**Kick-off: tracked weeding robot for rice paddies**

Our rice growers' cooperative wants a small tracked robot that straddles one row and disturbs young weeds, in place of hand weeding and herbicide. Our own machinery workshop will build ten a year and repair them, so ordinary tools and parts we can reorder matter more than looks. Aim for 4,000 euros a machine in material, bought parts and outside work, with no tooling bill behind it.

**Field.** Rows stand 300 mm apart, on some plots 285 or 315. The straddled plants need a free passage 90 mm wide and 280 mm high at every spacing, and their leaves must be parted ahead of the tracks. Water and mud stand up to 100 mm deep. Work goes on in rain and sun, from 0 to 45 °C, and the machine is hosed down afterwards.

**Work.** It must stir the soil on both sides of its row, and also scrape beside the next row on the right, 340 mm from the machine's middle, with up to 0.5 kg of mud dragging there. If that scraper catches a root, it must bear all the pull the machine can make without staying bent.

**Travel.** Up to 0.5 m/s, up a 15 degree ramp, and turning on the spot at the headland. Puddled soil bears no more than 2 kPa over the tracks' outline. Total length stays under 700 mm.

**Handling.** One person lifts it over the bunds: 16 kg at most. A stop button on the machine must cut the motors.

**Power.** Our chargers suit 25.9 V lithium packs. One charge lasts three hours at an average of 50 W.

**Given parts.** The guidance camera has a 1/4-20 UNC thread in its back, and its aim must be adjustable. Its vision computer takes 10 W at 5 V.

Layout, processes and suppliers are open.

## Design

**What the paddy asks**

I size everything at the 16 kg limit, which is 157 N. Four load cases follow:
- All of that weight stands on one wheel, on a stone.
- On the 15 degree ramp, 41 N of weight and 5 N of mud drag are shared by two tracks.
- In a turn on the spot, the tracks scrub sideways.
- The scraper catches while both drives pull at their limit.

**Two tracks and a high bridge**

Four wheels 100 mm wide, each with 60 mm of contact, would press with 157 N / 0.024 m² = 6.5 kPa. Two belts 125 mm wide on a 367 mm wheelbase press with 1.7 kPa. Their open mesh also stirs the mud between the rows.

The belts run 300 mm apart. Everything that joins them goes over the crop: two folded legs, and a bridge whose flanges end 320 mm above the ground. The control box stands above that, with its floor at 370 mm. A box slung between the tracks would be lower and steadier, but it would close the passage.

For the row spacing, each leg's foot slides 7.5 mm either way in the bridge's slots. Two dowels locate it at each of the three settings, so the tracks stay parallel without measuring.

**Keeping the drive out of the water**

Driving an end wheel would put a turning shaft seal 56 mm above the ground, under water. I drive the belt from a sprocket at the top of a triangular loop instead, with its shaft at 257 mm. The only seals below the waterline are still ones.

The gear motor is 117 mm long. On the sprocket's own axis, even close beside it, it would reach 124 mm in from the belt's middle, which is inside the crop passage. It therefore lies lower, crosswise inside the belt loop, in a sealed pod. A size 25 roller chain with 16 teeth at each end takes the drive 127 mm up.

The pod still stands about 20 mm outside the belt, which the gap to the next row allows.

**Torque, and a chain the gearbox cannot carry**

Fifteen teeth at 20 mm move the belt 300 mm a turn, so 100 rpm gives 0.5 m/s. The pitch radius is 48 mm.
- Ramp: 46 N / 2 × 0.048 m = 1.1 N m a side.
- Turn on the spot, at friction 0.6: 0.6 × 157 N × 0.367 m / 4 = 8.6 N m. Over the 300 mm gauge that is 29 N a track, or 1.4 N m.

Belt losses in mud come on top. A 24 V planetary gear motor of 2.7 N m suits the given pack, and I rate the drive at 2.5 N m and 4 N m peak.

At that peak the chain pulls 4 N m / 16.3 mm = 246 N, and the gearbox allows 120 N sideways. The motor sprocket therefore runs on its own bearing, on a fixed quill round the motor shaft. An Oldham coupling passes only torque, apart from its friction, which I estimate at 65 N.

The upper shaft is stainless, in two sealed 6902 bearings. The chain's pull puts 246 N × 32.5 / 17.5 = 457 N on the nearer one. An acetal shoe on each chain strand is set by a screw from outside, since the drive reverses.

**A pod that only keeps water out**

Four aluminium pillars join the 4 mm track frame to the 5 mm drive plate and carry the running loads. The shell can then be thin nylon, printed from powder. Moulds would be spread over only twenty pods a year, so the cost aim rules them out. Printed faces scatter, so their seals are 3 mm foam in 2 mm recesses. The machined chain case takes an O-ring.

**Wheels that live in mud**

Each idler is a pair of acetal discs, one on each side of the frame plate, so an even load does not twist it. The discs run on open polymer bushes on stainless stub axles, and these are hosed out rather than sealed. All 157 N on one road disc bends its axle at 70 MPa and the frame's tab at 96, both under half of yield. Lugs inside the belt pass 1 mm from the discs and guide it. The end axles slide 5 mm each way for belt tension.

**Scraping beside the next row**

A rigid tine would need depth control. Three short chains find the ground themselves. They hang from a plate on a rubber torsion bush of 0.1 N m a degree. The mud's 5 N at 219 mm makes 1.1 N m, so the arm swings about 10 degrees.

If the chains catch, the arm meets a stop at 30 degrees and bears 2 × 4 N m / 0.048 m = 166 N. At that angle the pull acts 269 mm below the outrigger and twists it with 45 N m. Its 26 × 8 mm section then sees about 99 MPa of shear, against roughly 92 MPa at the sheet's guaranteed yield.

**Parting the leaves**

A 6 mm steel wire loop runs ahead of each track on a stay bolted under the leg's foot, so it moves with its track. A tie rod braces it.

**Box, cables and power**

The box is folded from 1.5 mm aluminium, with a lid on six wing screws. A 25.9 V, 8 Ah pack holds 207 Wh, and three hours at 50 W need 150 Wh. It is charged in place. The stop button breaks the coil current of the motor relay. As it drops out, the relay also shorts both motors, so they brake without power. The fuses lie outside these short circuits, so a blown one can't release the brake.

A small fan draws air through hoods that open only downward. The box's 18 W at about 2.7 W/K warm the pack by 7 K in shade.

Motor cables run down behind the legs into the pods through glands. The three cable connectors have 4, 6 and 7 poles, so no plug fits another's socket. The camera sits on a sliding post, on a bracket that tilts from 20 to 60 degrees down.

**Made by a workshop, ten at a time**

Plates and sheets are laser cut, and the sheets are folded where needed. Shafts and wheels are turned, and the few sealed or fitted parts are milled. The mat belt, chain, motors, bearings and connectors are bought.

Each track is built on the bench from its drive plate outward. The bridge then joins the two, and spine, box, handle and camera follow. A rubber plug behind the leg's window lets a finger feel the chain's slack and oil it.

**Check against the brief**

- Row spacing of 285, 300 and 315 mm: met.
- Passage: met, for 90 by 280 mm. It is 109 mm between the wire loops at the closest spacing, and 320 mm high.
- Ground pressure: met, 1.7 kPa of 2 on average at the mass limit; the right track bears more and is to be weighed.
- Length: met, about 600 mm of 700 with the belts at full tension.
- Mass: estimated at 12 kg of 16. The finished machine may come nearer 14, so it is to be weighed.
- Speed, ramp and turning: the torque is there on paper; to be tested in mud.
- Three hours: met if the average is 50 W; to be tested.
- Scraper's reach: met, 340 mm at the 300 mm spacing; it shifts 7.5 mm with the track at the other two. Its snag load: missed on paper, 103 MPa in the outrigger at the plate's lowest setting against 92. It must be 10 mm thick (69 MPa), and the jolt at the stop worked out; to be tested.
- Soil stirring, leaf parting, water, rain and hosing: to be tested.
- 0 to 45 °C: to be tested. Full sun may warm the pack by 12 K, so it should be charged in shade. Advice alone won't prevent a fire: that pack is at 57 °C, and lithium cells are commonly charged only up to 45 °C. The pack is therefore ordered with a protection board that blocks charging above that, so a hot pack has to cool first. At work, 57 °C is 3 K under the cells' usual limit, so the box needs a sunshade.
- Stop button: met in the circuit; stopping distance to be tested, and with it the jolt on the drives, since the shorted motors may brake harder than the controller's 4 N m: to be worked out from the winding's resistance, and limited by a resistor if so.
- Pack voltage, camera thread and aim, computer supply: met, with 25.9 V, 1/4-20, 20 to 60 degrees, and 5 A for 3.1 A.
- Repair: fasteners, bearings and chain are standard; sources for belt and gear motor are to be confirmed.
- Cost: not costed; quotes must be summed against 4,000 euros before release. Printed pods, the bought belt, brushed motors and the absence of moulds serve it.

I see four weak spots, and they stay open:
- In its middle setting the scraper's plate passes over the next row at about 150 mm, or 115 mm at the widest spacing, so taller plants there are brushed aside. The growers have yet to allow it; otherwise the plate must be narrower and its hanger further out.
- The wire loops are no bumpers. About 34 N sideways at a leg's free end, 223 mm from the weld, starts to bend them. Where knocks are likely, 8 mm wire would take 80 N.
- There is no holding brake, and on a ramp with the power cut gear friction alone would have to hold the machine. The motor relay therefore shorts both motors as it drops out, which should leave only a creep, to be measured on the ramp before the first machine goes out. For standing there, two rubber chocks, not drawn yet, come with each machine, one for each track. If it creeps too far, the motors need brakes.
- At its highest setting the camera post has only 24 mm left in its sleeve. It must be 30 mm longer at its foot.

design.py (build123d, millimetres) builds the pieces and their assembly, and ends with product, the parts list, where each made piece names the folder of its shop programs. Its other words: bodies: what moves as one, the first standing still; joins: how the copies of a body hold; joints: a tree, each at 0 in the pose drawn; stops: copies that meet at the end of a range; couples: gears, screws, belts and cables; rolls: how it runs on the floor; cables: drawn only; order: each copy with the way it comes from, and how far; show: about six seconds of the product at work; along: threaded on before the wire is fixed; digs: goes into the ground; yearly: how many are made in a year; spec: the ratings, loads, sizes and flows of such a product; drives: what moves each axis; tools: tool points with their payload. Part 1 of 5:

FILE: design.py
"""Tracked row-straddling paddy weeder: two mesh tracks with sealed drive pods, a high control box and a chain arm."""

import math

from build123d import *


FRONT, BACK, LEFT, RIGHT, UP, DOWN = (1, 0, 0), (-1, 0, 0), (0, 1, 0), (0, -1, 0), (0, 0, 1), (0, 0, -1)
INBOARD, OUTBOARD = LEFT, RIGHT  # in a track unit, whose y runs inboard from the middle of its belt
BASE = (Align.CENTER, Align.CENTER, Align.MIN)
TOP = (Align.CENTER, Align.CENTER, Align.MAX)

# Fasteners, by thread
CLEAR = {3: 3.4, 4: 4.5, 5: 5.5, 6: 6.6}
PITCH = {3: 0.5, 4: 0.7, 5: 0.8, 6: 1.0, 8: 1.25}
CAP_HEAD = {3: (5.5, 2.5), 4: (7, 3), 5: (8.5, 4), 6.35: (9.5, 4.76), 8: (13, 6)}  # ISO 4762 and 1/4-20: across, key
BUTTON_HEAD = {3: (5.7, 1.65, 2), 4: (7.6, 2.2, 2.5), 5: (9.5, 2.75, 3)}  # ISO 7380: across, high, key
NUT = {3: (5.5, 2.4, 4), 4: (7, 3.2, 5), 5: (8, 4.7, 6.2), 6: (10, 5.2, 7)}  # ISO 10511: flats, hexagon, high
HEX_HEAD, THIN_NUT = {6: 4}, {5: (8, 2.5), 8: (13, 4)}  # ISO 4017: high; ISO 4035: flats, high
WASHER = {4: (4.3, 9, 0.8), 6: (6.4, 12, 1.6), 8: (8.4, 16, 1.6)}  # ISO 7089
CLINCH = {3: (4.2, 6.3, 1.5), 4: (5.4, 7.9, 2)}  # self-clinching nuts: hole, body, height
BLIND_NUT = (5.2, 10.2, 7.1)  # closed-end clinch nut M4: barrel, height, depth of thread
CLINCH_HOLE, STANDOFF_HOLE, STANDOFF_H, INSERT_L = CLINCH[4][0], 4.2, 10, 8
CORD, GROOVE_W, GROOVE_H = 2, 2.7, 1.5  # O-rings and their milled grooves
FOAM_T, RECESS_H, FOAM_PLAY = 3, 2, 0.5  # foam gaskets on printed faces: their 1 mm of squeeze outlasts the print's scatter
DOWEL, DOWEL_GRIP, DOWEL_PLAY = 4, 0.02, 0.02  # ISO 2338
EDGE_BREAK = 0.25  # on the cut edges that a hand meets, where a piece is too large for the tumbler

# Tracks
TRACK_GAUGE, WHEELBASE, ROAD_PITCH = 300, 367, 84
END_R, ROAD_R = 50, 32
BELT_PITCH, BELT_T, GROUSER = 20, 5, 1
RIBS, RIB_W, RIB_PITCH, BAR_W = 6, 5, 24, 7.5
LUG_Y, LUG_W, LUG_H = 29.5, 6, 8  # guide lugs on the cross bars, 1 mm inside the discs of all five wheels
FLOOR_ROWS, WHEEL_ROWS, RAMP_ROWS, TOP_ROWS = 20, 6, 13, 4
BELT_W = (RIBS - 1) * RIB_PITCH + RIB_W
BELT_ROWS = FLOOR_ROWS + 2 * (WHEEL_ROWS + RAMP_ROWS) + TOP_ROWS
END_Z, ROAD_Z = GROUSER + BELT_T + END_R, GROUSER + BELT_T + ROAD_R
END_AXLES = [(-WHEELBASE / 2, END_Z), (WHEELBASE / 2, END_Z)]
ROAD_AXLES = [(k * ROAD_PITCH, ROAD_Z) for k in (-1, 0, 1)]

# Wheels: a disc on each side of the frame, measured from its hub's inner face; its tread runs on a rib of the belt
JOURNAL, BUSH_OD, BUSH_L, BUSH_FLANGE, BUSH_T = 8, 10, 10, 15, 1  # open polymer bushes, hosed out after work
HUB_L, HUB_R, WHEEL_PLAY, JOURNAL_PLAY, BUSH_SEAT = 23, 9, 0.3, 0.12, BUSH_OD - 0.03
END_HUB_Y, ROAD_HUB_Y, TREAD_Y = 26, 16, 1.5 * RIB_PITCH - RIB_W / 2
END_BACK, ROAD_BACK = TREAD_Y - END_HUB_Y, TREAD_Y - ROAD_HUB_Y
END_DISC = [(BUSH_SEAT / 2, 0), (HUB_R, 0), (HUB_R, END_BACK), (END_R, END_BACK), (END_R, END_BACK + RIB_W), (47, END_BACK + RIB_W), (16, END_BACK + 7), (13, HUB_L), (BUSH_SEAT / 2, HUB_L)]
ROAD_DISC = [(BUSH_SEAT / 2, 0), (HUB_R, 0), (HUB_R, ROAD_BACK), (ROAD_R, ROAD_BACK), (ROAD_R, HUB_L + 3), (29.5, HUB_L + 3), (27, HUB_L + 1), (10, HUB_L), (BUSH_SEAT / 2, HUB_L)]
RIM_BREAK, HUB_END = 0.3, HUB_L + BUSH_T + WHEEL_PLAY
END_POCKETS, ROAD_POCKETS = (10, 13, 46), (5, 11, 29)  # in the discs' backs: count, inner and outer radius
POCKET_H, POCKET_CORNER, DISC_RIB = 3.5, 3.2, 2
END_WASHER, ROAD_WASHER = (5.3, 20, 1.2), (5.3, 15, 1)  # penny washer, ISO 7093
STUB_AF, STUB_THREAD, STUB_STUD, STUB_TAPPED, STUB_DRILLED, TIP_THREAD, STUB_TIP = 12, 6, 11, 9, 11, 5, 9
AXLE_SCREW, AXLE_BORE, AXLE_TAPPED, AXLE_DRILLED = (5, 65), 5.2, 14, 17  # one screw clamps an end axle in its slot, from outside the wheel
RELIEF, LEAD_IN = {5: (3.8, 1.3), 6: (4.6, 2)}, 0.5  # behind a thread: across, wide

# Track frame and tensioners
FRAME_T, FRAME_HALF, ARM_H, TAB_R, AXLE_HOLE, TENSION_TRAVEL = 4, 122, 26, 11, 6.2, 5
TENSION_X, BLOCK_SIDE, BLOCK_L, BLOCK_SCREWS, JACK_L = 153, 12, 24, 14, 35
FRAME_BAR, STONE_GAP = 14, 14.5  # the gap under the belt sprocket passes what the mesh lets in

# Pods, about the motor's axis; rows: from the flange, half length, bottom, top, upper and lower corner radius
MOTOR_Z, POD_WALL, FLANGE_W, FLANGE_T, FLANGE_LIP = 130, 2.5, 11, 5, 6
POD_RIM = (106, -46, 56, 32, 12)
OUTER_ROWS = [(0, *POD_RIM), (30, 105.5, -45.5, 56, 31, 11), (52, 104.5, -45, 55, 27, 10), (68, 103.5, -44, 48, 17, 9), (80, 102, -43, 40, 9, 7)]
INNER_ROWS = [(0, *POD_RIM), (22, 105, -45, 55, 31, 12), (42, 98, -42, 35, 14, 9)]
VAULT_X, VAULT_R, VALLEY = 42, 130, 50  # two shallow vaults on top
POD_RIBS, POD_RIB_W, POD_RIB_H = (17, -29), 4, 2.5
POD_SCREWS = [(s * x, y) for x, y in ((33, 62.5), (76, 62.5), (112.5, 24), (112.5, -20), (88, -52.5), (30, -52.5)) for s in (-1, 1)]
POD_CLEAR, POD_BOSS, POD_RECESS = 4.8, 10, (-4, 2)  # the recess, from the rim
MOTOR_HOLE, MOTOR_RECESS, LAND_D, LAND_Y, COLLAR_H = 50, (53, 65), 69, 3, 13  # the seal lies high, round the motor and the sensor's holes
PILLAR_D, PILLAR_SPIGOT, PILLAR_PLAY, PILLAR_BOSS, PILLAR_SEAT, PILLAR_TAPPED, PILLAR_DRILLED = 12, 10, 0.3, 15, 13, 10, 13  # from frame to drive plate
GLAND_X, GLAND_THREAD, GLAND_SEAT, GLAND_H, POD_CABLE = 64, 12, 3, 21, 6.5

# Drive: gear motor, size 25 chain and a shaft on two bearings
MOTOR_D, CAN_D, GEARBOX_L, CAN_L, TERMINAL_Y, TERMINAL = 42, 41.8, 50, 67, 13.8, (3.8, 0.5, 6)
MOTOR_SHAFT, MOTOR_SHAFT_L, MOTOR_FLAT, MOTOR_FLAT_L, MOTOR_BOSS, MOTOR_BOSS_H, MOTOR_PCD, MOTOR_TAPPED = 8, 22, 3, 16, 25, 2.5, 32, 8
BOSS_PLAY, SENSOR_SLIDE = 0.03, 1.5  # the boss pilots the motor in the drive plate
SENSOR, SENSOR_Y, SENSOR_SCREW_X, SENSOR_HOLE = (16, 13, 12), 25.5, 5, 4  # reads the motor sprocket's teeth across 1 mm
CONNECTOR, CONNECTOR_Z = (10, 14, 28), -93  # lies on the motor's can
CHAIN_PITCH, CHAIN_ROLLER, CHAIN_LINKS, CHAIN_TEETH = 6.35, 3.3, 56, 16  # pre-stretched and greased
CHAIN_R = CHAIN_PITCH / 2 / math.sin(math.pi / CHAIN_TEETH)
CENTRES = (CHAIN_LINKS - CHAIN_TEETH) / 2 * CHAIN_PITCH
DRIVE_Z = MOTOR_Z + CENTRES
CHAIN_PIN, CHAIN_PLATE, CHAIN_WIDTHS = 2.31, 6.02, (3.1, 4.8, 4.9, 6.42, 7.9)  # in and over the inner and outer plates, over the pins
PINION_T, PINION_HUB, PINION_L, SET_SCREW_AT = 2.8, 25, 10, 6.3
PLATE_Y, PLATE_T, PLATE_R, EAR_R = 45, 5, 38, 7
CHAIN_Y = PLATE_Y + PLATE_T + 7
SHOULDER_Y = CHAIN_Y - PINION_T / 2  # the shaft sprocket seats here
PINION_TIP, TOOTH_TAPER = CHAIN_R + 0.25 * CHAIN_PITCH, (2.5, 0.4)  # the taper leads the chain on: high, deep
PLATE_SCREWS = [(s * 45, y) for y in (24, -30) for s in (-1, 1)]
CASE_T, CASE_DEPTH, CASE_ROOM, CASE_WALL, CASE_LUG, CASE_BLEND, CASE_SCREW_R = 20, 18, 24, 5.5, 5, 6, 33
CASE_CORNER = CASE_SCREW_R * math.cos(math.pi / 4)
CASE_SCREWS = [(s * x, y) for x, y in ((CASE_CORNER, -CASE_CORNER), (CASE_SCREW_R, 30), (CASE_SCREW_R, CENTRES - 30), (CASE_CORNER, CENTRES + CASE_CORNER)) for s in (-1, 1)]
CASE_DOWELS, CASE_DOWEL_L, DOWEL_DEPTH = [(0, -CASE_SCREW_R), (CASE_SCREW_R, CENTRES - 40)], 10, 7
CASE_FLANGE, CASE_SKIN = 5, 2.5  # above its sealing flange the wall is thin
# The motor sprocket runs on a 6801-2RS in the chain's plane, on a fixed quill that stands clear round the motor's shaft
QUILL_D, QUILL_BORE, QUILL_SHOULDER, QUILL_FLANGE, QUILL_T, QUILL_RECESS, QUILL_PLAY = 12, 8.6, 14, 39.6, 2, 2.2, 0.1
QUILL_BEARING, QUILL_W, QUILL_GRIP, PINION_LIP, PINION_RELIEF = 21, 5, 0.01, (19, 1), 21.4  # the lip: bore, thick
QUILL_Y = PLATE_Y + PLATE_T - QUILL_RECESS
# An Oldham coupling drives it: a bronze ring slides one way on the flats of the motor's hub, and the other way on the sprocket's two dogs
DRIVER_D, DRIVER_AF, DRIVER_L, DRIVER_PLAY, DRIVER_RELIEF = 24, 14, 7, 0.03, 2.6
OLDHAM_D, OLDHAM_T, OLDHAM_CORNER, OLDHAM_FLOAT, OLDHAM_PLAY, OLDHAM_END_PLAY, DOG_W, DOG_ROOT = 34, 6, 2, 0.5, 0.08, 0.25, 8, 4.5
DOG_END = PLATE_Y + MOTOR_SHAFT_L - CHAIN_Y  # root and end: from the chain's plane
# A jack screw sets a shoe against each strand: their 10 mm take up 4 mm of chain, 1.2 % of its length. A saddle keeps both strands off the sensor
SHOE_Y, SHOE_L, SHOE_T, SHOE_R, SHOE_FOOT, SHOE_PLAY, SHOE_SCREW_L = 76, 28, 4.5, 50, (10, 2, 12), 0.3, 30  # the foot: wide, deep, long
SHOE_X = CHAIN_R + CHAIN_PLATE / 2 + SHOE_T  # its back, with a new chain
CHANNEL_X, CHANNEL_L, CHANNEL_CORNER = 13.3, 23, 1.6  # each shoe's foot slides in a channel of the drive plate, whose ends stop it
SADDLE_W, SADDLE_R, SADDLE_T, SADDLE_PLAY = 25, 25, 3, 0.2
PLATE_POCKETS, PLATE_POCKET_W, PLATE_POCKET_H, PLATE_CORNER = [(52, 30), (91, 14)], 42, 3, 3.5  # middle, length
OIL_HOLE, OIL_Y = 25, 48  # to feel the chain's slack and oil it, through the leg's window
SHAFT_D, TRACK_D, SEAT_D, COLLAR_D, SHAFT_ENDS, CONE_L = 12, 14, 15, 17, (-26, 67), 2  # stepped: keyseat, grooves and bearing pass the seal and its track untouched
BEARING_OD, BEARING_W, BEARING_Y, BEARING_GRIP = 28, 7, (21, 38.5), 0.02  # 6902-2RS in an N7 seat
RING_SPACER = (24.6, 27.8)  # between the outer rings: the press's force goes round the balls
SEAL_OD, SEAL_W, SEAL_Y = 24, 7, 13
HOUSING_D, HOUSING_FLANGE, NOSE_D, NOSE_Y, NOSE_BORE, SPIGOT_D, SPIGOT_L, HOUSING_PCD = 54, 14, 35, 11.5, 16, 33, PLATE_T - 0.5, 40  # the spigot ends under the screws' heads
HOUSING_TAPPED, HOUSING_DRILLED, HOUSING_RING, SPIGOT_PLAY = 8.5, 11, 47, 0.05
BORE_CLIP = (29.4, 1.3, 1.2)  # DIN 472: groove, its width, the ring's thickness
SHAFT_CLIP = (11.5, 1.1, 1)  # DIN 471
BORE_CLIP_Y = BEARING_Y[1] + BEARING_W + 0.2
SLINGER_D, SLINGER_T, SLINGER_Y = 36, 2, 9
BELT_TEETH, SPROCKET_T, SPROCKET_L, SPROCKET_HUB, SPROCKET_TIP, TOOTH_FLANK = 15, 15, 30, 30, 52, 25
SPROCKET_R = BELT_PITCH / 2 / math.sin(math.pi / BELT_TEETH)
SPROCKET_WINDOWS, WINDOW_D, WINDOW_R, SPROCKET_PLAY = 5, 24, 28, 0.03
SHAFT_CLIPS_Y = (SPROCKET_T / 2, SPROCKET_T / 2 - SPROCKET_L - SHAFT_CLIP[1])
KEY_W, KEY_FLOOR, KEY_TOP = 4, 3.5, 7.8  # DIN 6885
KEYS = {"belt": ((SPROCKET_T - SPROCKET_L) / 2, 25), "chain": (61, 8)}  # middle, length

# Legs, bridge, spine and handle
LEG_Y, LEG_T, LEG_BEND, LEG_HALF, FOOT_END = PLATE_Y + PLATE_T + CASE_T, 5, 8, 44, 1
FOOT_NOTCH = (23, 39)
INNER_BOLT, OUTER_BOLT = (12, 48), (34, 9)  # the outer two screw into the guard's stay
FOOT_BOLTS = [(s * x, y) for x, y in (INNER_BOLT, OUTER_BOLT) for s in (-1, 1)]
FOOT_DOWELS, FOOT_DOWEL_HOLE = [(-36, 53), (36, 53)], 4.2  # they hold the tracks parallel at each of three row spacings
LEG_WINDOW = 36
BRIDGE_Z, BRIDGE_T, BRIDGE_HALF, BRIDGE_END, BRIDGE_FLANGE, ROW_TRAVEL = 345, 3, 50, 165, 25, 7.5
BRIDGE_NOTCH = (20, 130)
TUBE, TUBE_WALL, SPINE_ENDS, SPACER_D = 25, 2, (-190, 240), {4: 8, 5: 10, 6: 12}
TUBE_SPACER, SPACER_HOLE = TUBE - TUBE_WALL, {d: outside + 0.5 for d, outside in SPACER_D.items()}  # a spacer passes through one wall and stands on the other
SPINE_Z, HITCH_X = BRIDGE_Z + TUBE / 2, -159
HANDLE_D, HANDLE_WALL, HANDLE_X, HANDLE_Z, HANDLE_BEND, HANDLE_HOLE = 16, 2, 176, 599, 65, 16.5
HANDLE_LEG, JOG_ANGLE, JOG_RUN = 94, 12, 32
HANDLE_PIN = (5, 30, 1)  # ISO 8752: across, long, wall; it passes right through both walls of the spine

# Control box
BOX_L, BOX_W, BOX_H, SHEET = 300, 200, 160, 1.5
BOX_Z = BRIDGE_Z + TUBE
LID_Z, LID_PLAY, SKIRT, GASKET_T, GASKET_GAP, GASKET_W = BOX_Z + BOX_H, 0.3, 11, 6, 4, 9
WALL_Z, WING_Z, WING_X, LID_EAR, LID_CORNER = LID_Z - SHEET - GASKET_GAP, 518, 92, 6.5, 1
FLOOR_Z = BOX_Z + SHEET
SPACER_BOLTS = [(x, y) for x in (-27, 27) for y in (-45, 45)]
TRAY_BOLTS = SPACER_BOLTS + [(-27, 0), (27, 0)]
END_BOLTS = [(-120, 0), (120, 0)]
SPINE_BOLTS = TRAY_BOLTS[-2:] + END_BOLTS
SOCKETS, SOCKET_Z, SOCKET_HOLE, SOCKET_FLANGE, SOCKET_FLANGE_T, SOCKET_SCREWS, NUT_PLATE_T = (-113, -77, -41), 402, 20, 30, 2.5, 23, 3
SOCKET_BACK, PLUG_SEAT, PLUG_THREAD, PLUG_END = 11, 6, 9, 52
PLUG_POLES = {"Camera": 4, "Right": 6, "Left": 7}  # no plug fits another's socket
BOOT_FROM, BOOT_TIP, MARKER_L = 46, (29, -14, 115), 18  # the camera plug's long boot
CHARGE_AT, CHARGE_DEEP = (-113, 435), 15
HOOD, HOOD_SIZE, HOOD_FOOT, HOOD_FOOT_T, HOOD_FOOT_CUT, HOOD_SCREW_SPAN = (-62, 494), (36, 42, 15), 12, 3, 7.5, 0.6  # wide, high, deep; the screws span this share of the height
HOOD_SEAL, HOOD_CORNER, HOOD_GASKET_T, HOOD_GASKET_GAP = 5, 5.5, 2, 1.4  # roof and cheeks press foam onto the wall; the feet set its squeeze
DRAIN_D, DRAIN_PITCH = 6, (284, 180)  # a weep hole in each corner of the floor
# A fan on the far wall blows along the computer's fins, and the air leaves under the near hood: 4 m3/h. With the stirred walls that is 2.7 W/K,
# so 18 W warm the pack by 7 K in the shade and 12 K in full sun
FAN_AT, FAN_HOOD_SIZE, FAN_HOOD_DROP = (102, 414), (52, 68, 20), 6
FAN_S, FAN_T, FAN_P, FAN_HOLE, FAN_FL, FAN_BORE, FAN_HUB = 40, 10, 32, 3.5, 5, 37.4, 21  # side, depth, screws' pitch and hole, flange, duct, hub
FAN_BLADES, FAN_ARMS, FAN_ARM, FAN_WIRE, FAN_LEADS = 7, 3, 2, 1.2, 12
VENT_SLOTS = (4, 8.5, 30, 6)  # count, pitch, length, width
SCREEN = (FAN_S, FAN_S, 0.5)  # wire mesh over both openings
JACKS, JACK_HOLE, JACK_THREAD, JACK_BACK = [(-24, 509), (2, 509)], 6.5, 6.35, 12
MODEM_SCREWS, CONVERTER_SCREWS, FUSE_SCREWS = [(24, 510), (69, 510)], [(97, 494), (141, 494)], [(15, 466), (15, 444)]
CLIP_SCREW, CLIP_REACH, CLIP_T = (35, 412), 11, 1.2
HARNESS_SCREW, HARNESS_D = (0, 459), 7.5  # a clip on the far wall keeps the leads out of the pack's way
STOP_BUTTON, BUTTON_DEEP, BUTTON_HOLE, BUTTON_THREAD = (95, 485), 30, 22.3, 22  # on the far wall
START_BUTTON, MAIN_SWITCH, SWITCH_CUT, GAUGE, GAUGE_CUT = (29, 488), (-79, 496), (22, 28.5), (-57, 404), (60, 20)
SWITCH_DEEP, SWITCH_TABS, SWITCH_TAB_L, GAUGE_DEEP = 17, (11, 10), 9, 14
SHELF_WALL_SCREWS, SHELF_SMALL_SCREWS, SPARE_SCREW = [(-55, 462), (55, 462)], [(-26, 446), (12, 446)], (48, 430)
ANTENNA_X, COVER, COVER_DRAFT, COVER_WALL, COVER_GASKET_T, COVER_GASKET_GAP, LEAD_HOLE = 46, (52, 68, 36), 3, 2.5, 2, 1.4, 10
COVER_SCREWS, COVER_FOOT = [(x, y) for x in (-20, 20) for y in (-28, 28)], 5  # its feet set the gasket's squeeze
LEAD_AT, PATCH_AT, PATCH = (0, -21), (0, 5), (35, 35, 13)

# Inside the box
BATTERY, PAD, PAD_GAP = (70, 132, 58), (40, 120, 8), 5.5
PULL_LOOP, PULL_Y = (20, 40, 16), 38  # webbing: wide, long, high
BATTERY_Z = FLOOR_Z + SHEET + PAD_GAP
LIP_Z = BATTERY_Z + BATTERY[2]
TRAY_HALF, TRAY_L, TRAY_LIP, TRAY_TAB, LIP_SCREW_X, STRAP_W, STRAP_T = 37.5, 120, 56, (40, 20), 48, 24, 3
TRAY_WINDOW = (84, 36)
SHELF_W, SHELF_FRONT, SHELF_TOP, SHELF_SCREW_Y = 132, -40, 470, 45
BOARD, BOARD_CORNER, BOARD_X, BOARD_HOLES, VOLTS = (84, 124, 1.6), 3, -99, (74, 114), 25.9
BOARD_Z = LIP_Z + STANDOFF_H
BOARD_PLUGS = {"right motor": (-24, -55), "right encoder": (-9, -56), "left motor": (7, -55), "left encoder": (22, -56),
               "supply": (35, -36.5), "outlet": (35, -4), "gauge": (-36, -12), "computer": (36, 42), "stop": (18, 56), "start": (-18, 56)}
SUPPLY_POLES = 5  # XT30
COMPUTER_X, COMPUTER_HOLES = 102, (58, 86)
COMPUTER_Z = BOX_Z + STANDOFF_H
COMPUTER, MODEM, CONVERTER, FUSE_HOLDER = (70, 100, 1.6), (57, 40, 18), (54, 30, 20), (22, 34, 26)
MODEM_DROP, UNIT_TAPPED, PORT_PITCH, PORT_Z, PLUG_H = 14, 8, 16, 9, 7
BATTERY_PLUG, BATTERY_PLUG_Y, BATTERY_PLUG_IN, BATTERY_POLES, SUPPLY_WIRE = (15.6, 8, 16), -45, 8, 7.2, 2.6  # XT60

# Camera
POST_X, POST_Y, POST, POST_WALL, SLEEVE_Z, POST_Z = 227, -TUBE, 20, 1.5, (340, 462), (402, 629)
SLEEVE_BOLTS, POST_BOLT_Z, POST_STEP, POST_SPACER = (SPINE_Z - 6, SPINE_Z + 6), 450, 18, 23
SLEEVE_X = POST_X + POST / 2 + TUBE_WALL - TUBE / 2  # the post is clamped against the sleeve's front wall
HEAD_W, HEAD_Z, HEAD_EAR, POST_PLAY = 28, (592, 632), 8, 0.25
TILT_X, TILT_Z, TILT_PIN, TILT, TILT_RANGE = 247, 619, 23, 30, (20, 60)
CAMERA_D, CAMERA_L, CAMERA_BACK, BEZEL_L, BRACKET_W, BRACKET_T, TRIPOD = 56, 56, 21, 5, 20, 3, 6.35

# Chain arm: three of the right leg's foot bolts carry it
SNAG = 166  # newtons that it bears on its stop: all that both drives can pull
ARM_X, ARM_Y, ARM_Z, SWING = -INNER_BOLT[0], -271, 278, 30
OUTRIGGER_W, OUTRIGGER_T, OUTRIGGER_BEND, OUTRIGGER_LIFT, SPARE_HOLE = 26, 8, 12, 8, 22
OUTRIGGER_BOLTS = [(x, y - TRACK_GAUGE / 2) for x, y in (FOOT_BOLTS[0], *FOOT_BOLTS[2:])]
CROSS_ARM_W, PADDLE_EAR, OUTRIGGER_BLEND = 20, 9, 5  # the cross arm takes the twist of a snag
OUTRIGGER_TOP = BRIDGE_Z + OUTRIGGER_LIFT + OUTRIGGER_T
PIN, PIN_L, SLEEVE_D, TORSION_D, HANGER_L = (8, 60), 40, 11, 20, 36  # a bonded rubber bush holds the chains down: 4.9 N of drag swings them 10 degrees and lifts them 3 mm
HANGER_HUB, HANGER_WEB, HANGER_DROP, HANGER_BLEND = 24, 6, 101, 2
HANGER_Y = ARM_Y - WASHER[8][2] - PIN_L / 2
HEIGHT_HOLES, HEIGHT_STEP, HANGER_BOLTS = 3, 12, 18
BUFFER_D, BUFFER_H, BUFFER_R, BUFFER_PIN = 12, 10, 24, (8, 18)  # rubber sleeves, stretched onto dowels
BUFFER_ANGLE = math.radians(SWING) + math.asin((BUFFER_D + HANGER_WEB) / 2 / BUFFER_R)
BUFFERS = [(s * BUFFER_R * math.sin(BUFFER_ANGLE), -BUFFER_R * math.cos(BUFFER_ANGLE)) for s in (-1, 1)]
RAKE_Y, RAKE_Z, RAKE_T, RAKE_BEND, RAKE_FLANGE, RAKE_BOLT_Z = -340, 224, 4, 5, 19, 202  # two rows of bolts, about this height
RAKE_EDGE = [(68, 0), (68, -18), (34, -88), (28, -174)]  # half width, below its top
RAKE_SLOT = ((22, -27, 7), (17, -82, 4))  # from and to: across, below the top, radius
RAKE_HOLE = (5, -140)  # across, below the top
DRAG_PITCH, DRAG_Z, PRONG_GAP, PRONG_L = 18, 59, 5, 30
LINK_D, LINK_P, LINK_W = 4, 19, 14  # DIN 5685-A
DRAG_WASHER = (5.3, 15, 2)  # DIN 7349
LINK_TILTS = (0, 16, 44, 72, 88, 90, 90)
DRAG_WAYS = {"inner": (220, 60), "middle": (256, 0), "outer": (286, -40)}  # on the ground: bearing, and the turn of each last link

# Cables outside the box, and their ties
CAMERA_CABLE, TIE_W, TIE_T, TIE_Y, TIE_X, TIE_Z = 4.5, 3.6, 1, -176, 159, 440
BUNDLE_X = (-20, -13, -6)  # right track, left track, camera
COUPLER_RUN, COUPLER_L, COUPLER_D, COUPLER_NECK = ((-5, -204, 369), (10, -276, 371)), 54, 13, 9  # in the camera's lead
CABLE_POST_X = 217
POD_CLIPS, POD_CLIP_Z, DROP_Y = (-55, 36), 329, 66  # screws in the bridge's rear flange; where the cables drop to the pods

# Plant guards: the wire loops part the plants. Each stay is bolted under its leg's foot, so the loop keeps 19.5 mm from the belt at every row spacing;
TONGUE_T, STAY_W, STAY_HEAD, STAY_TAPPED, STAY_DRILLED = 6, 11, 41, 15, 18
STAY_T, STAY_TOP = 2 * OUTER_BOLT[1] - TONGUE_T, BRIDGE_Z - BRIDGE_T - LEG_T
STAY_Y = TRACK_GAUGE / 2 - TONGUE_T / 2  # its outer face
STAY_PATH = [(24, 329), (238, 140), (258, 100), (292, 100)]
TONGUE_SCREWS = (270, 290)
LOOP_D, LOOP_HALF, LOOP_X, LOOP_ANGLE, LOOP_BEND = 6, 85, (130, 260), 38, 25
LOOP_Z = STAY_PATH[-1][1]
LOOP_APEX = LOOP_X[1] + LOOP_HALF / math.tan(math.radians(LOOP_ANGLE))
LOOP_TIP = LOOP_APEX - LOOP_BEND / math.sin(math.radians(LOOP_ANGLE)) + LOOP_BEND
ROD_D, ROD_TOP, ROD_FLAT, ROD_EYE = 5, Vector(60, 360), 16, 7
ROD_SPACER = 2
ROD_Y = STAY_Y + ROD_SPACER + 0.2 * ROD_D
ROD_FOOT = Vector(STAY_PATH[1]) + (Vector(STAY_PATH[0]) - Vector(STAY_PATH[1])).normalized() * 14
ROD_BRACKET_W, ROD_BRACKET_R, ROD_BRACKET_TOE, ROD_BRACKET_HEEL = OUTRIGGER_LIFT, 8, 26, 14  # it slides along the bridge with the front foot bolt


# ---------------------------------------------------------------- shared outlines

def bent_section(corners, t, r):
    """The section of a sheet t thick, folded at inner radius r; its right-hand face runs through the corners."""
    points = [Vector(c) for c in corners]
    ways = [(b - a).normalized() for a, b in zip(points, points[1:])]
    lefts = [Vector(-w.Y, w.X) for w in ways]
    shifts = [lefts[0], *((a + b) / (1 + a.dot(b)) for a, b in zip(lefts, lefts[1:])), lefts[-1]]
    other = [p + s * t for p, s in zip(points, shifts)]
    turns_left = [a.cross(b).Z > 0 for a, b in zip(ways, ways[1:])]
    with BuildSketch() as section:
        Polygon(*points, *other[::-1], align=None)
        for right_face, left_face, left in zip(points[1:], other[1:], turns_left):
            fillet(section.vertices().sort_by_distance(right_face)[0], r + t * left)
            fillet(section.vertices().sort_by_distance(left_face)[0], r + t * (not left))
    return section.sketch


def brushed(blank, t):
    """A blank of sheet t thick, flat or folded, with the edges of its outline broken on both faces."""
    with BuildPart() as piece:
        add(blank)
        skins = piece.faces().filter_by(lambda face: face.area > t * face.outer_wire().length / 2)
        rims = [edge for face in skins for edge in face.outer_wire().edges()]
        chamfer([edge for edge in rims if rims.count(edge) == 1], EDGE_BREAK)
    return piece.part


def pod_outline(half, bottom, top, r_top, r_bottom, grow=0):
    with BuildSketch() as outline:
        with Locations((0, (top + bottom) / 2)):
            Rectangle(2 * (half + grow), top - bottom + 2 * grow)
        fillet(outline.vertices().group_by(Axis.Y)[-1], r_top + grow)
        fillet(outline.vertices().group_by(Axis.Y)[0], r_bottom + grow)
    return outline.sketch


def case_outline(radius):
    """The oval round both chain sprockets, the motor's axis at the origin."""
    with BuildSketch() as outline:
        with Locations((0, CENTRES / 2)):
            SlotCenterToCenter(CENTRES, 2 * radius, rotation=90)
    return outline.sketch


def stone_gap():
    """What frame and flanges leave free under the belt sprocket."""
    with BuildSketch() as gap:
        with Locations((0, CENTRES)):
            Circle(SPROCKET_TIP + STONE_GAP)
    return gap.sketch


def ring_groove(bore):
    """The groove for an O-ring of this bore."""
    with BuildSketch() as groove:
        Circle((bore + CORD + GROOVE_W) / 2)
        Circle((bore + CORD - GROOVE_W) / 2, mode=Mode.SUBTRACT)
    return groove.sketch


def ring_of(radius):
    """Four places on a bolt circle, on the diagonals."""
    return [(radius * math.cos(a), radius * math.sin(a)) for a in (math.radians(45 + 90 * k) for k in range(4))]


def grid_of(pitch_x, pitch_y, x=0, y=0):
    return [(x + a * pitch_x / 2, y + b * pitch_y / 2) for a in (-1, 1) for b in (-1, 1)]


def at(x, y, z, way=UP, side=None):
    """A place whose z points that way. Its x points to the side given; without one, its y points up."""
    return Location(Plane((x, y, z), x_dir=side or (FRONT if way in (UP, DOWN) else Vector(UP).cross(Vector(way))), z_dir=way))


# ---------------------------------------------------------------- track units

def make_track_frame():
    beam_y = END_Z - MOTOR_Z
    with BuildPart() as frame:
        with BuildSketch() as plate:
            add(pod_outline(FRAME_HALF - FLANGE_W, beam_y + FLANGE_W, *POD_RIM[2:], grow=FLANGE_W))
            with Locations((0, beam_y + ARM_H)):
                Rectangle(2 * FRAME_HALF, 2 * ARM_H)
            with Locations((0, beam_y)):
                SlotCenterToCenter(WHEELBASE + 2 * TENSION_TRAVEL, ARM_H)
            with Locations(*[(x, z - MOTOR_Z + TAB_R / 2) for x, z in ROAD_AXLES]):
                SlotCenterToCenter(TAB_R, 2 * TAB_R, rotation=90)
            fillet([v for v in plate.vertices() if abs(abs(v.Y - beam_y) - ARM_H / 2) < 0.01 and abs(v.X) <= FRAME_HALF], FRAME_T)
            add(pod_outline(*POD_RIM, grow=-FLANGE_LIP), mode=Mode.SUBTRACT)
            with Locations(*[(x, (POD_RIM[1] + POD_RIM[2]) / 2) for x, _ in PLATE_SCREWS[:2]]):
                Rectangle(FRAME_BAR, POD_RIM[2] - POD_RIM[1])  # the pillars stand on these bars
            add(stone_gap(), mode=Mode.SUBTRACT)
            with Locations(*[(x, z - MOTOR_Z) for x, z in END_AXLES]):
                SlotCenterToCenter(2 * TENSION_TRAVEL, AXLE_BORE, mode=Mode.SUBTRACT)
        extrude(amount=FRAME_T)
        with Locations(*[(x, z - MOTOR_Z) for x, z in ROAD_AXLES]):
            Hole(AXLE_HOLE / 2)
        with Locations(*POD_SCREWS, *grid_of(2 * TENSION_X, BLOCK_SCREWS, y=beam_y)):
            Hole(CLEAR[4] / 2)
        with Locations(*PLATE_SCREWS):
            Hole(CLEAR[5] / 2)
    return frame.part


def pod_body(rows, grow=0, ruled=False):
    """The solid through a pod half's rows, grown or shrunk all round."""
    levels = [row[0] for row in rows[:-1]] + [rows[-1][0] + grow]
    with BuildPart() as body:
        loft([Plane.XY.offset(z) * pod_outline(*row[1:], grow=grow) for z, row in zip(levels, rows)], ruled=ruled)
    return body.part


def pod_flange():
    with BuildPart() as flange:
        extrude(pod_outline(*POD_RIM, grow=FLANGE_W), FLANGE_T)
        fillet(flange.faces().sort_by(Axis.Z)[-1].edges(), 1.5)
        extrude(pod_outline(*POD_RIM, grow=-FLANGE_LIP), FLANGE_T, mode=Mode.SUBTRACT)
        extrude(stone_gap(), FLANGE_T, mode=Mode.SUBTRACT)
    return flange.part


def pod_recess(play=0):
    with BuildSketch() as recess:
        add(pod_outline(*POD_RIM, grow=POD_RECESS[1] - play))
        add(pod_outline(*POD_RIM, grow=POD_RECESS[0] + play), mode=Mode.SUBTRACT)
    return recess.sketch


def motor_recess(play=0):
    with BuildSketch() as recess:
        Circle(MOTOR_RECESS[1] / 2 - play)
        Circle(MOTOR_RECESS[0] / 2 + play, mode=Mode.SUBTRACT)
    return recess.sketch


def make_pod_gasket():
    with BuildPart() as gasket:
        extrude(pod_recess(FOAM_PLAY), FOAM_T)
    return gasket.part


def make_motor_gasket():
    with BuildPart() as gasket:
        extrude(motor_recess(FOAM_PLAY), FOAM_T)
    return gasket.part


def vaulted_body(grow):
    """The outer half's body, its top shaped to two vaults."""
    with BuildPart() as body:
        with BuildSketch():
            with Locations((0, VALLEY + grow)):
                Rectangle(3 * POD_RIM[0], 2 * VAULT_R, align=(Align.CENTER, Align.MAX))
            with Locations(*[(s * VAULT_X, POD_RIM[2] - 0.5 - VAULT_R) for s in (-1, 1)]):
                Circle(VAULT_R + grow)
        extrude(amount=OUTER_ROWS[-1][0] + POD_WALL)
        add(pod_body(OUTER_ROWS, grow), mode=Mode.INTERSECT)
    return body.part


def make_pod_outer_half():
    with BuildPart() as ribs:
        with Locations(*[(0, y, FLANGE_T / 2) for y in POD_RIBS]):
            Box(3 * POD_RIM[0], POD_RIB_W, 2 * OUTER_ROWS[-1][0], align=BASE)
        add(pod_body(OUTER_ROWS, POD_RIB_H), mode=Mode.INTERSECT)
    with BuildPart() as half:
        add(vaulted_body(0))
        fillet(half.faces().sort_by(Axis.Z)[-1].edges(), 3)
        add(ribs.part)
        add(vaulted_body(-POD_WALL), mode=Mode.SUBTRACT)
        add(pod_flange())
        extrude(pod_recess(), RECESS_H, mode=Mode.SUBTRACT)
        with Locations(*POD_SCREWS):
            Cylinder(POD_CLEAR / 2, FLANGE_T, align=BASE, mode=Mode.SUBTRACT)
    return half.part


def gland_seats():
    """The two places on the inner half's sloping shoulder, z out of the pod: one takes the gland, the other the vent."""
    (z0, _, _, y0, _, _), (z1, _, _, y1, _, _) = INNER_ROWS[1:]
    return [at(s * GLAND_X, (y0 + y1) / 2, (z0 + z1) / 2, (0, z1 - z0, y0 - y1), FRONT) for s in (1, -1)]


def make_pod_inner_half():
    seat, floor = PLATE_Y - FRAME_T / 2, INNER_ROWS[-1][0]
    with BuildPart() as webs:  # carry the pillars' bosses to the walls
        with Locations(*[(x, 0, floor) for x, _ in PLATE_SCREWS[:2]]):
            Box(POD_WALL, 3 * POD_RIM[2], floor - FLANGE_T, align=TOP)
        with Locations((0, (PLATE_SCREWS[0][1] + PLATE_SCREWS[2][1]) / 2, 0)):
            Box(2 * POD_RIM[0], PLATE_SCREWS[0][1] - PLATE_SCREWS[2][1] + PILLAR_D + 1, seat - PILLAR_SEAT, align=BASE, mode=Mode.SUBTRACT)
        add(pod_body(INNER_ROWS, -POD_WALL / 2, ruled=True), mode=Mode.INTERSECT)
    with BuildPart() as half:
        add(pod_body(INNER_ROWS, ruled=True))
        add(pod_body(INNER_ROWS, -POD_WALL, ruled=True), mode=Mode.SUBTRACT)
        add(pod_flange())
        add(webs.part)
        with Locations(*POD_SCREWS):
            Cylinder(POD_BOSS / 2, INSERT_L + 4, align=BASE)
            Cylinder(2.5, INSERT_L + 2, align=BASE, mode=Mode.SUBTRACT)
        with BuildSketch(Plane.XY.offset(floor)):  # a deep collar and four ribs keep the motor's gasket squeezed
            with Locations((0, LAND_Y)):
                Circle(MOTOR_HOLE / 2 + POD_WALL)
                for x, y in PLATE_SCREWS:
                    Rectangle(math.hypot(x, y - LAND_Y), POD_WALL, math.degrees(math.atan2(y - LAND_Y, x)), align=(Align.MIN, Align.CENTER))
        extrude(amount=seat - floor - COLLAR_H)
        with Locations(*[(x, y, seat) for x, y in PLATE_SCREWS]):
            Cylinder(PILLAR_BOSS / 2, PILLAR_SEAT, align=TOP)
            Cylinder((PILLAR_SPIGOT + PILLAR_PLAY) / 2, PILLAR_SEAT, align=TOP, mode=Mode.SUBTRACT)
        with Locations((0, LAND_Y, seat)):
            Cylinder(LAND_D / 2, 2 * POD_WALL, align=TOP)
            Cylinder(MOTOR_HOLE / 2, COLLAR_H, align=TOP, mode=Mode.SUBTRACT)
        extrude(Pos(0, LAND_Y, seat) * motor_recess(), -RECESS_H, mode=Mode.SUBTRACT)
        with Locations(*[(x, y, seat) for x, y in CASE_SCREWS[:2]]):
            Cylinder(3, RECESS_H, align=TOP, mode=Mode.SUBTRACT)  # room for the tips of the two lowest case screws
        extrude(pod_recess(), RECESS_H, mode=Mode.SUBTRACT)
        with Locations(*gland_seats()):
            Cylinder(GLAND_THREAD - 1.5, GLAND_SEAT, align=TOP)
            Cylinder(GLAND_THREAD / 2 + 0.15, 8, mode=Mode.SUBTRACT)
    return half.part


def sensor_screws():
    return [(s * SENSOR_SCREW_X, SENSOR_Y) for s in (-1, 1)]


def pillar_outside():
    """Radius and height from the frame to the drive plate."""
    r, spigot, length, c = PILLAR_D / 2, PILLAR_SPIGOT / 2, PLATE_Y - FRAME_T / 2, LEAD_IN
    return [(r, 0), (r, length - PILLAR_SEAT), (spigot, length - PILLAR_SEAT), (spigot, length - c), (spigot - c, length)]


def make_pillar():  # bonded into the inner half; both its holes are blind
    length = pillar_outside()[-1][1]
    with BuildPart() as pillar:
        with BuildSketch(Plane.XZ):
            Polygon((0, 0), *pillar_outside(), (0, length), align=None)
        revolve(axis=Axis.Z)
        with Locations(at(0, 0, 0), at(0, 0, length, DOWN)):
            Cylinder(2.5, PILLAR_TAPPED, align=BASE, mode=Mode.SUBTRACT)
            Cylinder((5 - PITCH[5]) / 2, PILLAR_DRILLED, align=BASE, mode=Mode.SUBTRACT)
    return pillar.part


def drive_plate_blank():
    with BuildPart() as plate:
        with BuildSketch() as outline:
            add(case_edge(CASE_WALL))
            Circle(PLATE_R)
            with Locations(*[(0, y) for _, y in PLATE_SCREWS[::2]]):
                SlotCenterToCenter(2 * PLATE_SCREWS[1][0], 2 * EAR_R)
        extrude(amount=PLATE_T)
        Hole(MOTOR_BOSS / 2)
        with Locations((0, CENTRES)):
            Hole(SPIGOT_D / 2)
        with Locations(*PLATE_SCREWS):
            Hole(CLEAR[5] / 2)
    return plate.part


def plate_pockets():
    """On the chain's side: outline and depth of the shoes' two channels and of the pockets beside them."""
    sizes = [*(((s * CHANNEL_X, SHOE_Y), CHANNEL_L, SHOE_FOOT[0] + SHOE_PLAY, SHOE_FOOT[1] + SHOE_PLAY, CHANNEL_CORNER) for s in (-1, 1)),
             *(((0, y), PLATE_POCKET_W, length, PLATE_POCKET_H, PLATE_CORNER) for y, length in PLATE_POCKETS)]
    pockets = []
    for middle, width, length, depth, corner in sizes:
        with BuildSketch() as outline:
            with Locations(middle):
                RectangleRounded(width, length, corner)
        pockets.append((outline.sketch, depth))
    return pockets


def make_drive_plate():  # motor and bearing housing seat on z = 0
    with BuildPart() as plate:
        add(drive_plate_blank())
        extrude(Pos(0, CENTRES) * ring_groove(HOUSING_RING), GROOVE_H, mode=Mode.SUBTRACT)
        with Locations((0, 0, PLATE_T)):
            Cylinder((QUILL_FLANGE + QUILL_PLAY) / 2, QUILL_RECESS, align=TOP, mode=Mode.SUBTRACT)
        for outline, depth in plate_pockets():
            extrude(Pos(0, 0, PLATE_T) * outline, -depth, mode=Mode.SUBTRACT)
        with Locations(*ring_of(MOTOR_PCD / 2), *[(x, CENTRES + y) for x, y in ring_of(HOUSING_PCD / 2)]):
            Hole(CLEAR[4] / 2)
        with Locations(*CASE_DOWELS):
            Hole((DOWEL - DOWEL_GRIP) / 2)
        with Locations(*CASE_SCREWS):
            Hole(2)
        with Locations(*sensor_screws()):
            Hole(1.5)
        with Locations((0, SENSOR_Y)):
            Hole(SENSOR_HOLE / 2)  # for the sensor's lead; the chain case breathes through it
    return plate.part


def case_edge(wall):
    """The wall with its lugs, and a pad on each side for a shoe's screw."""
    pad = (SHOE_Y - CASE_LUG, CASE_SCREWS[4][1])
    with BuildSketch() as edge:
        add(case_outline(CASE_ROOM + wall + CASE_BLEND))
        with Locations(*CASE_SCREWS[:4], *CASE_SCREWS[6:], CASE_DOWELS[0]):
            Circle(CASE_LUG + CASE_BLEND)
        with Locations(*[(s * CASE_SCREW_R, sum(pad) / 2) for s in (-1, 1)]):
            SlotCenterToCenter(pad[1] - pad[0], 2 * (CASE_LUG + CASE_BLEND), rotation=90)
        offset(amount=-CASE_BLEND)
    return edge.sketch


def shoe_screws():
    """Where the shoes' screws enter the case, z out of it."""
    return [at(s * (CASE_SCREW_R + CASE_LUG), SHOE_Y, CHAIN_Y - PLATE_Y - PLATE_T, (s, 0, 0)) for s in (1, -1)]


def make_chain_case():
    with BuildPart() as case:
        extrude(case_edge(CASE_WALL), CASE_FLANGE)
        extrude(Pos(0, 0, CASE_FLANGE) * case_edge(CASE_SKIN), CASE_T - CASE_FLANGE)
        extrude(case_outline(CASE_ROOM), CASE_DEPTH, mode=Mode.SUBTRACT)
        with BuildSketch():
            add(case_outline(CASE_ROOM + (CASE_WALL + GROOVE_W) / 2))
            add(case_outline(CASE_ROOM + (CASE_WALL - GROOVE_W) / 2), mode=Mode.SUBTRACT)
        extrude(amount=GROOVE_H, mode=Mode.SUBTRACT)
        with Locations(*CASE_SCREWS):
            Hole(CLEAR[4] / 2)
        with Locations(*CASE_DOWELS):
            Cylinder((DOWEL + DOWEL_PLAY) / 2, DOWEL_DEPTH, align=BASE, mode=Mode.SUBTRACT)
        with Locations(*shoe_screws()):
            Cylinder(2.5, CASE_ROOM, align=TOP, mode=Mode.SUBTRACT)
        with Locations((0, OIL_Y)):
            Hole(OIL_HOLE / 2)
    return case.part


def shoe_edge():
    """The back lies on x = 0, the crown toward -x."""
    with BuildSketch() as edge:
        Rectangle(2 * SHOE_T, SHOE_L, align=(Align.MAX, Align.CENTER))
        with Locations((SHOE_R - SHOE_T, 0)):
            Circle(SHOE_R, mode=Mode.INTERSECT)
        fillet(edge.vertices(), 1)
    return edge.sketch


def shoe_sole():
    with BuildSketch() as sole:
        RectangleRounded(SHOE_FOOT[2], SHOE_FOOT[0], CHANNEL_CORNER, align=(Align.MAX, Align.CENTER))
    return sole.sketch


def make_chain_shoe():  # its foot reaches in under the chain and keeps it upright
    with BuildPart() as shoe:
        extrude(shoe_edge(), CASE_DEPTH - SHOE_PLAY)
        extrude(shoe_sole(), -SHOE_FOOT[1])
    return shoe.part


def saddle_edge():
    with BuildSketch() as edge:
        Rectangle(2 * SADDLE_W, SENSOR[1])
        for turn in (0, 180):
            with PolarLocations(SADDLE_R - SADDLE_W / 2, 1, turn):
                Circle(SADDLE_R, mode=Mode.INTERSECT)
        fillet(edge.vertices(), 2)
    return edge.sketch


def make_sensor_saddle():  # its roof lies on the sensor, at z = 0
    with BuildPart() as saddle:
        extrude(Pos(0, 0, SADDLE_T) * saddle_edge(), SADDLE_PLAY - SADDLE_T - SENSOR[2])
        Box(SENSOR[0] + SADDLE_PLAY, SADDLE_W, SENSOR[2], align=TOP, mode=Mode.SUBTRACT)
        with GridLocations(2 * SENSOR_SCREW_X, 0, 2, 1):
            Hole(CLEAR[3] / 2)
    return saddle.part

def quill_outside():
    """Radius and height from the flange's seat to the nose."""
    seat, shoulder, nose, c = (QUILL_D + QUILL_GRIP) / 2, CHAIN_Y - QUILL_W / 2 - QUILL_Y, CHAIN_Y + QUILL_W / 2 - QUILL_Y, 0.3
    return [(QUILL_FLANGE / 2, 0), (QUILL_FLANGE / 2, QUILL_T), (QUILL_SHOULDER / 2 + QUILL_T, QUILL_T), (QUILL_SHOULDER / 2, 2 * QUILL_T), (QUILL_SHOULDER / 2, shoulder),
            (seat, shoulder), (seat, nose - c), (seat - c, nose)]


def make_quill():  # the motor's screws clamp it
    with BuildPart() as quill:
        with BuildSketch(Plane.XZ):
            Polygon((QUILL_BORE / 2, 0), *quill_outside(), (QUILL_BORE / 2, quill_outside()[-1][1]), align=None)
        revolve(axis=Axis.Z)
        with Locations(*ring_of(MOTOR_PCD / 2)):
            Hole(CLEAR[4] / 2)
    return quill.part


def pinion_edge():
    seat = CHAIN_ROLLER / 2 + 0.06
    with BuildSketch() as edge:
        Circle(PINION_TIP)
        with PolarLocations(CHAIN_R, CHAIN_TEETH):
            Circle(seat, mode=Mode.SUBTRACT)
            Polygon((-seat / 2, -0.866 * seat), (1.5 * seat, -2.02 * seat), (1.5 * seat, 2.02 * seat), (-seat / 2, 0.866 * seat), align=None, mode=Mode.SUBTRACT)
    return edge.sketch


def pinion_outside():
    """Radius and height of the motor sprocket from its back to the dogs' ends; z = 0 is the chain's plane."""
    hub, side, (high, deep) = PINION_HUB / 2, PINION_T / 2, TOOTH_TAPER
    flank = [(hub, side), (PINION_TIP - high, side), (PINION_TIP, side - deep)]
    return [(hub, -QUILL_W / 2 - PINION_LIP[1]), *[(r, -z) for r, z in flank], *flank[::-1], (hub, DOG_END)]


def pinion_inside():
    lip, seat, half = PINION_LIP[0] / 2, (QUILL_BEARING - QUILL_GRIP) / 2, QUILL_W / 2
    return [(lip, -half - PINION_LIP[1]), (lip, -half), (seat, -half), (seat, half - LEAD_IN), (PINION_RELIEF / 2, half), (PINION_RELIEF / 2, DOG_END)]


def make_motor_sprocket():  # its dogs lie along y
    with BuildPart() as sprocket:
        with BuildSketch(Plane.XZ):
            Polygon(*pinion_outside(), *pinion_inside()[::-1], align=None)
        revolve(axis=Axis.Z)
        extrude(pinion_edge(), 2 * DOG_END, both=True, mode=Mode.INTERSECT)
        with Locations((0, 0, QUILL_W / 2)):
            Box(2 * PINION_HUB, DRIVER_AF + 2 * OLDHAM_FLOAT, DOG_END, align=BASE, mode=Mode.SUBTRACT)
        with Locations((0, 0, DOG_ROOT)), GridLocations(DOG_W + PINION_HUB, 0, 2, 1):
            Box(PINION_HUB, 2 * PINION_HUB, DOG_END, align=BASE, mode=Mode.SUBTRACT)  # these shoulders keep the ring off the chain
    return sprocket.part


def driver_edge():
    with BuildSketch() as edge:
        Circle(DRIVER_D / 2)
        Rectangle(2 * DRIVER_D, DRIVER_AF, mode=Mode.INTERSECT)
    return edge.sketch


def driver_bore():
    """A D-bore, relieved at both ends of its flat."""
    flat = MOTOR_FLAT + DRIVER_PLAY / 2
    with BuildSketch() as bore:
        Circle((MOTOR_SHAFT + DRIVER_PLAY) / 2)
        with Locations((flat - DRIVER_RELIEF / 2, 0)):
            Rectangle(MOTOR_SHAFT, 2 * MOTOR_SHAFT, align=(Align.MIN, Align.CENTER), mode=Mode.SUBTRACT)
            SlotCenterToCenter(math.sqrt(MOTOR_SHAFT ** 2 - 4 * MOTOR_FLAT ** 2), DRIVER_RELIEF, rotation=90)
    return bore.sketch


def make_coupling_hub():  # its set screw lies along x
    with BuildPart() as hub:
        extrude(driver_edge(), DRIVER_L)
        extrude(driver_bore(), DRIVER_L, mode=Mode.SUBTRACT)
        with Locations(at(0, 0, DRIVER_L / 2, FRONT)):
            Cylinder(2, DRIVER_D, align=BASE, mode=Mode.SUBTRACT)
    return hub.part


def oldham_opening():
    with BuildSketch() as opening:
        RectangleRounded(DRIVER_D + 2 * OLDHAM_FLOAT, DRIVER_AF + OLDHAM_PLAY, OLDHAM_CORNER)
        RectangleRounded(DOG_W + OLDHAM_PLAY, PINION_HUB + 2 * OLDHAM_FLOAT + OLDHAM_CORNER, OLDHAM_CORNER)
    return opening.sketch


def make_coupling_ring():
    with BuildPart() as ring:
        Cylinder(OLDHAM_D / 2, OLDHAM_T, align=BASE)
        extrude(oldham_opening(), OLDHAM_T, mode=Mode.SUBTRACT)
    return ring.part


def housing_outside():
    """Radius and height from the spigot's end to the nose; z = 0 seats on the drive plate."""
    spigot, nose, c = (SPIGOT_D - SPIGOT_PLAY) / 2, PLATE_Y - NOSE_Y, LEAD_IN
    return [(spigot - c, -SPIGOT_L), (spigot, c - SPIGOT_L), (spigot, 0), (HOUSING_D / 2 - c, 0), (HOUSING_D / 2, c), (HOUSING_D / 2, HOUSING_FLANGE - c),
            (HOUSING_D / 2 - c, HOUSING_FLANGE), (NOSE_D / 2, HOUSING_FLANGE), (NOSE_D / 2, nose - c), (NOSE_D / 2 - c, nose)]


def housing_inside():
    seat, shoulder, lip, c = (BEARING_OD - BEARING_GRIP) / 2, PLATE_Y - BEARING_Y[0], PLATE_Y - SEAL_Y, LEAD_IN
    return [(seat + c, -SPIGOT_L), (seat, c - SPIGOT_L), (seat, shoulder), (SEAL_OD / 2 + c, shoulder), (SEAL_OD / 2, shoulder + 2 * c),
            (SEAL_OD / 2, lip), (NOSE_BORE / 2, lip), (NOSE_BORE / 2, PLATE_Y - NOSE_Y)]


def make_bearing_housing():
    with BuildPart() as housing:
        with BuildSketch(Plane.XZ):
            Polygon(*housing_outside(), *housing_inside()[::-1], align=None)
        revolve(axis=Axis.Z)
        with Locations((0, 0, PLATE_Y - BORE_CLIP_Y)):
            Cylinder(BORE_CLIP[0] / 2, BORE_CLIP[1], align=TOP, mode=Mode.SUBTRACT)
        with Locations(*ring_of(HOUSING_PCD / 2)):
            Cylinder(2, HOUSING_TAPPED, align=BASE, mode=Mode.SUBTRACT)
            Cylinder((4 - PITCH[4]) / 2, HOUSING_DRILLED, align=BASE, mode=Mode.SUBTRACT)
    return housing.part


def shaft_outside():
    """Radius and y from the belt sprocket's end to the chain's; a cone leads the seal's lip onto its track."""
    end, track, seat, collar, c = SHAFT_D / 2, TRACK_D / 2, SEAT_D / 2, COLLAR_D / 2, LEAD_IN
    (tip, tail), (first, second) = SHAFT_ENDS, BEARING_Y
    return [(end - c, tip), (end, tip + c), (end, SEAL_Y - CONE_L), (track, SEAL_Y), (track, first - 2 * c), (seat, first), (seat, first + BEARING_W), (collar, first + BEARING_W),
            (collar, second), (seat, second), (seat, SHOULDER_Y - 2 * c), (seat - 0.3, SHOULDER_Y), (end, SHOULDER_Y), (end, tail - c), (end - c, tail)]


def make_ring_spacer():
    with BuildPart() as spacer:
        Cylinder(RING_SPACER[1] / 2, BEARING_Y[1] - BEARING_Y[0] - BEARING_W, align=BASE)
        Hole(RING_SPACER[0] / 2)
    return spacer.part


def make_drive_shaft():
    with BuildPart() as shaft:
        with BuildSketch(Plane.XZ):
            Polygon((0, SHAFT_ENDS[0]), *shaft_outside(), (0, SHAFT_ENDS[1]), align=None)
        revolve(axis=Axis.Z)
        with BuildSketch(*[Plane.XY.offset(y) for y in SHAFT_CLIPS_Y]):
            Circle(SHAFT_D)
            Circle(SHAFT_CLIP[0] / 2, mode=Mode.SUBTRACT)
        extrude(amount=SHAFT_CLIP[1], mode=Mode.SUBTRACT)
        with BuildSketch(Plane.YZ.offset(KEY_FLOOR)):
            for middle, length in KEYS.values():
                with Locations((0, middle)):
                    SlotOverall(length, KEY_W, rotation=90)
        extrude(amount=KEY_W, mode=Mode.SUBTRACT)
    return shaft.part


def sprocket_edge():
    """The toothed outline: each gap seats one cross bar of the belt, which lies a little ahead of its hinge."""
    seat, flank, ahead = BAR_W / 2 + 0.05, math.radians(TOOTH_FLANK), (BAR_W - BELT_T) / 2
    bar = Vector(SPROCKET_R, 0) + Vector(0, ahead).rotate(Axis.Z, 180 / BELT_TEETH)
    side = Vector(-seat * math.sin(flank), seat * math.cos(flank))
    tip = side + Vector(math.cos(flank), math.sin(flank)) * BAR_W
    with BuildSketch() as edge:
        Circle(SPROCKET_TIP)
        with PolarLocations(bar.length, BELT_TEETH, math.degrees(math.atan2(bar.Y, bar.X))):
            Circle(seat, mode=Mode.SUBTRACT)
            Polygon((side.X, -side.Y), (tip.X, -tip.Y), (tip.X, tip.Y), (side.X, side.Y), align=None, mode=Mode.SUBTRACT)
    return edge.sketch


def make_belt_sprocket():
    with BuildPart() as sprocket:
        extrude(sprocket_edge(), SPROCKET_T)
        Cylinder(SPROCKET_HUB / 2, SPROCKET_L, align=BASE)
        Hole((SHAFT_D + SPROCKET_PLAY) / 2)
        with PolarLocations(WINDOW_R, SPROCKET_WINDOWS):
            Hole(WINDOW_D / 2)  # mud falls through
        Box(KEY_TOP, KEY_W, SPROCKET_L, align=(Align.MIN, Align.CENTER, Align.MIN), mode=Mode.SUBTRACT)
    return sprocket.part


def disc_pocket(count, inner, outer):
    """The room between two ribs, about +x."""
    half = math.pi / count
    apex = DISC_RIB / 2 / math.sin(half)
    with BuildSketch() as pocket:
        Polygon((apex, 0), (apex + outer, -outer * math.tan(half)), (apex + outer, outer * math.tan(half)), align=None)
        with Locations(Rot(0, 0, 180)):
            Circle(outer, mode=Mode.INTERSECT)
            Circle(inner, mode=Mode.SUBTRACT)
        fillet(pocket.vertices(), POCKET_CORNER)
    return pocket.sketch


def wheel_disc(profile, back, pockets):
    pocket = disc_pocket(*pockets)
    with BuildPart() as disc:
        with BuildSketch(Plane.XZ):
            Polygon(*profile, align=None)
        revolve(axis=Axis.Z)
        rim = max(r for r, _ in profile)
        chamfer([e for e in disc.edges().filter_by(GeomType.CIRCLE) if abs(e.radius - rim) < 0.01], RIM_BREAK)
        with BuildSketch(Plane.XY.offset(back)):
            with PolarLocations(0, pockets[0]):
                add(pocket)
        extrude(amount=POCKET_H, mode=Mode.SUBTRACT)
    return disc.part


def make_end_wheel_disc():
    return wheel_disc(END_DISC, END_BACK, END_POCKETS)


def make_road_wheel_disc():
    return wheel_disc(ROAD_DISC, ROAD_BACK, ROAD_POCKETS)


def stub_lengths(hub_y):
    """Where a stub axle's hexagon and journal end, from the face that seats on the frame."""
    return hub_y - BUSH_T - WHEEL_PLAY - FRAME_T / 2, hub_y + HUB_END - FRAME_T / 2


def stub_socket(hub_y):
    """The tapped hole of a female stub: size, depth of its thread and of its core."""
    return (AXLE_SCREW[0], AXLE_TAPPED, AXLE_DRILLED) if hub_y == END_HUB_Y else (STUB_THREAD, STUB_TAPPED, STUB_DRILLED)


def stub_axle(hub_y, male):
    shoulder, journal = stub_lengths(hub_y)
    shaft, c = (JOURNAL - JOURNAL_PLAY) / 2, LEAD_IN

    def stud(size, root, length, way):
        neck, relief = RELIEF[size][0] / 2, RELIEF[size][1]
        return [(x, root + way * z) for x, z in ((neck, 0), (neck, relief), (size / 2, relief), (size / 2, length - c), (size / 2 - c, length), (0, length))]

    with BuildPart() as stub:
        with BuildSketch():
            RegularPolygon(STUB_AF / 2, 6, major_radius=False)
        extrude(amount=shoulder)
        with BuildSketch(Plane.XZ):
            Polygon((0, shoulder), (shaft, shoulder), (shaft, journal - 0.3), (shaft - 0.3, journal), *stud(TIP_THREAD, journal, STUB_TIP, 1), align=None)
            if male:
                Polygon((0, 0), *stud(STUB_THREAD, 0, STUB_STUD, -1)[::-1], align=None)
        revolve(axis=Axis.Z)
        if not male:
            size, tapped, drilled = stub_socket(hub_y)
            Cylinder(size / 2, tapped, align=BASE, mode=Mode.SUBTRACT)
            Cylinder((size - PITCH[size]) / 2, drilled, align=BASE, mode=Mode.SUBTRACT)
    return stub.part


def make_end_axle_sleeve():
    shoulder, journal = stub_lengths(END_HUB_Y)
    with BuildPart() as sleeve:
        Cylinder(STUB_AF / 2, shoulder, align=BASE)
        Cylinder((JOURNAL - JOURNAL_PLAY) / 2, journal, align=BASE)
        chamfer(sleeve.edges().group_by(Axis.Z)[-1], 0.3)
        Hole(AXLE_BORE / 2)
    return sleeve.part


def make_end_axle_female():
    return stub_axle(END_HUB_Y, False)


def make_road_axle_male():
    return stub_axle(ROAD_HUB_Y, True)


def make_road_axle_female():
    return stub_axle(ROAD_HUB_Y, False)
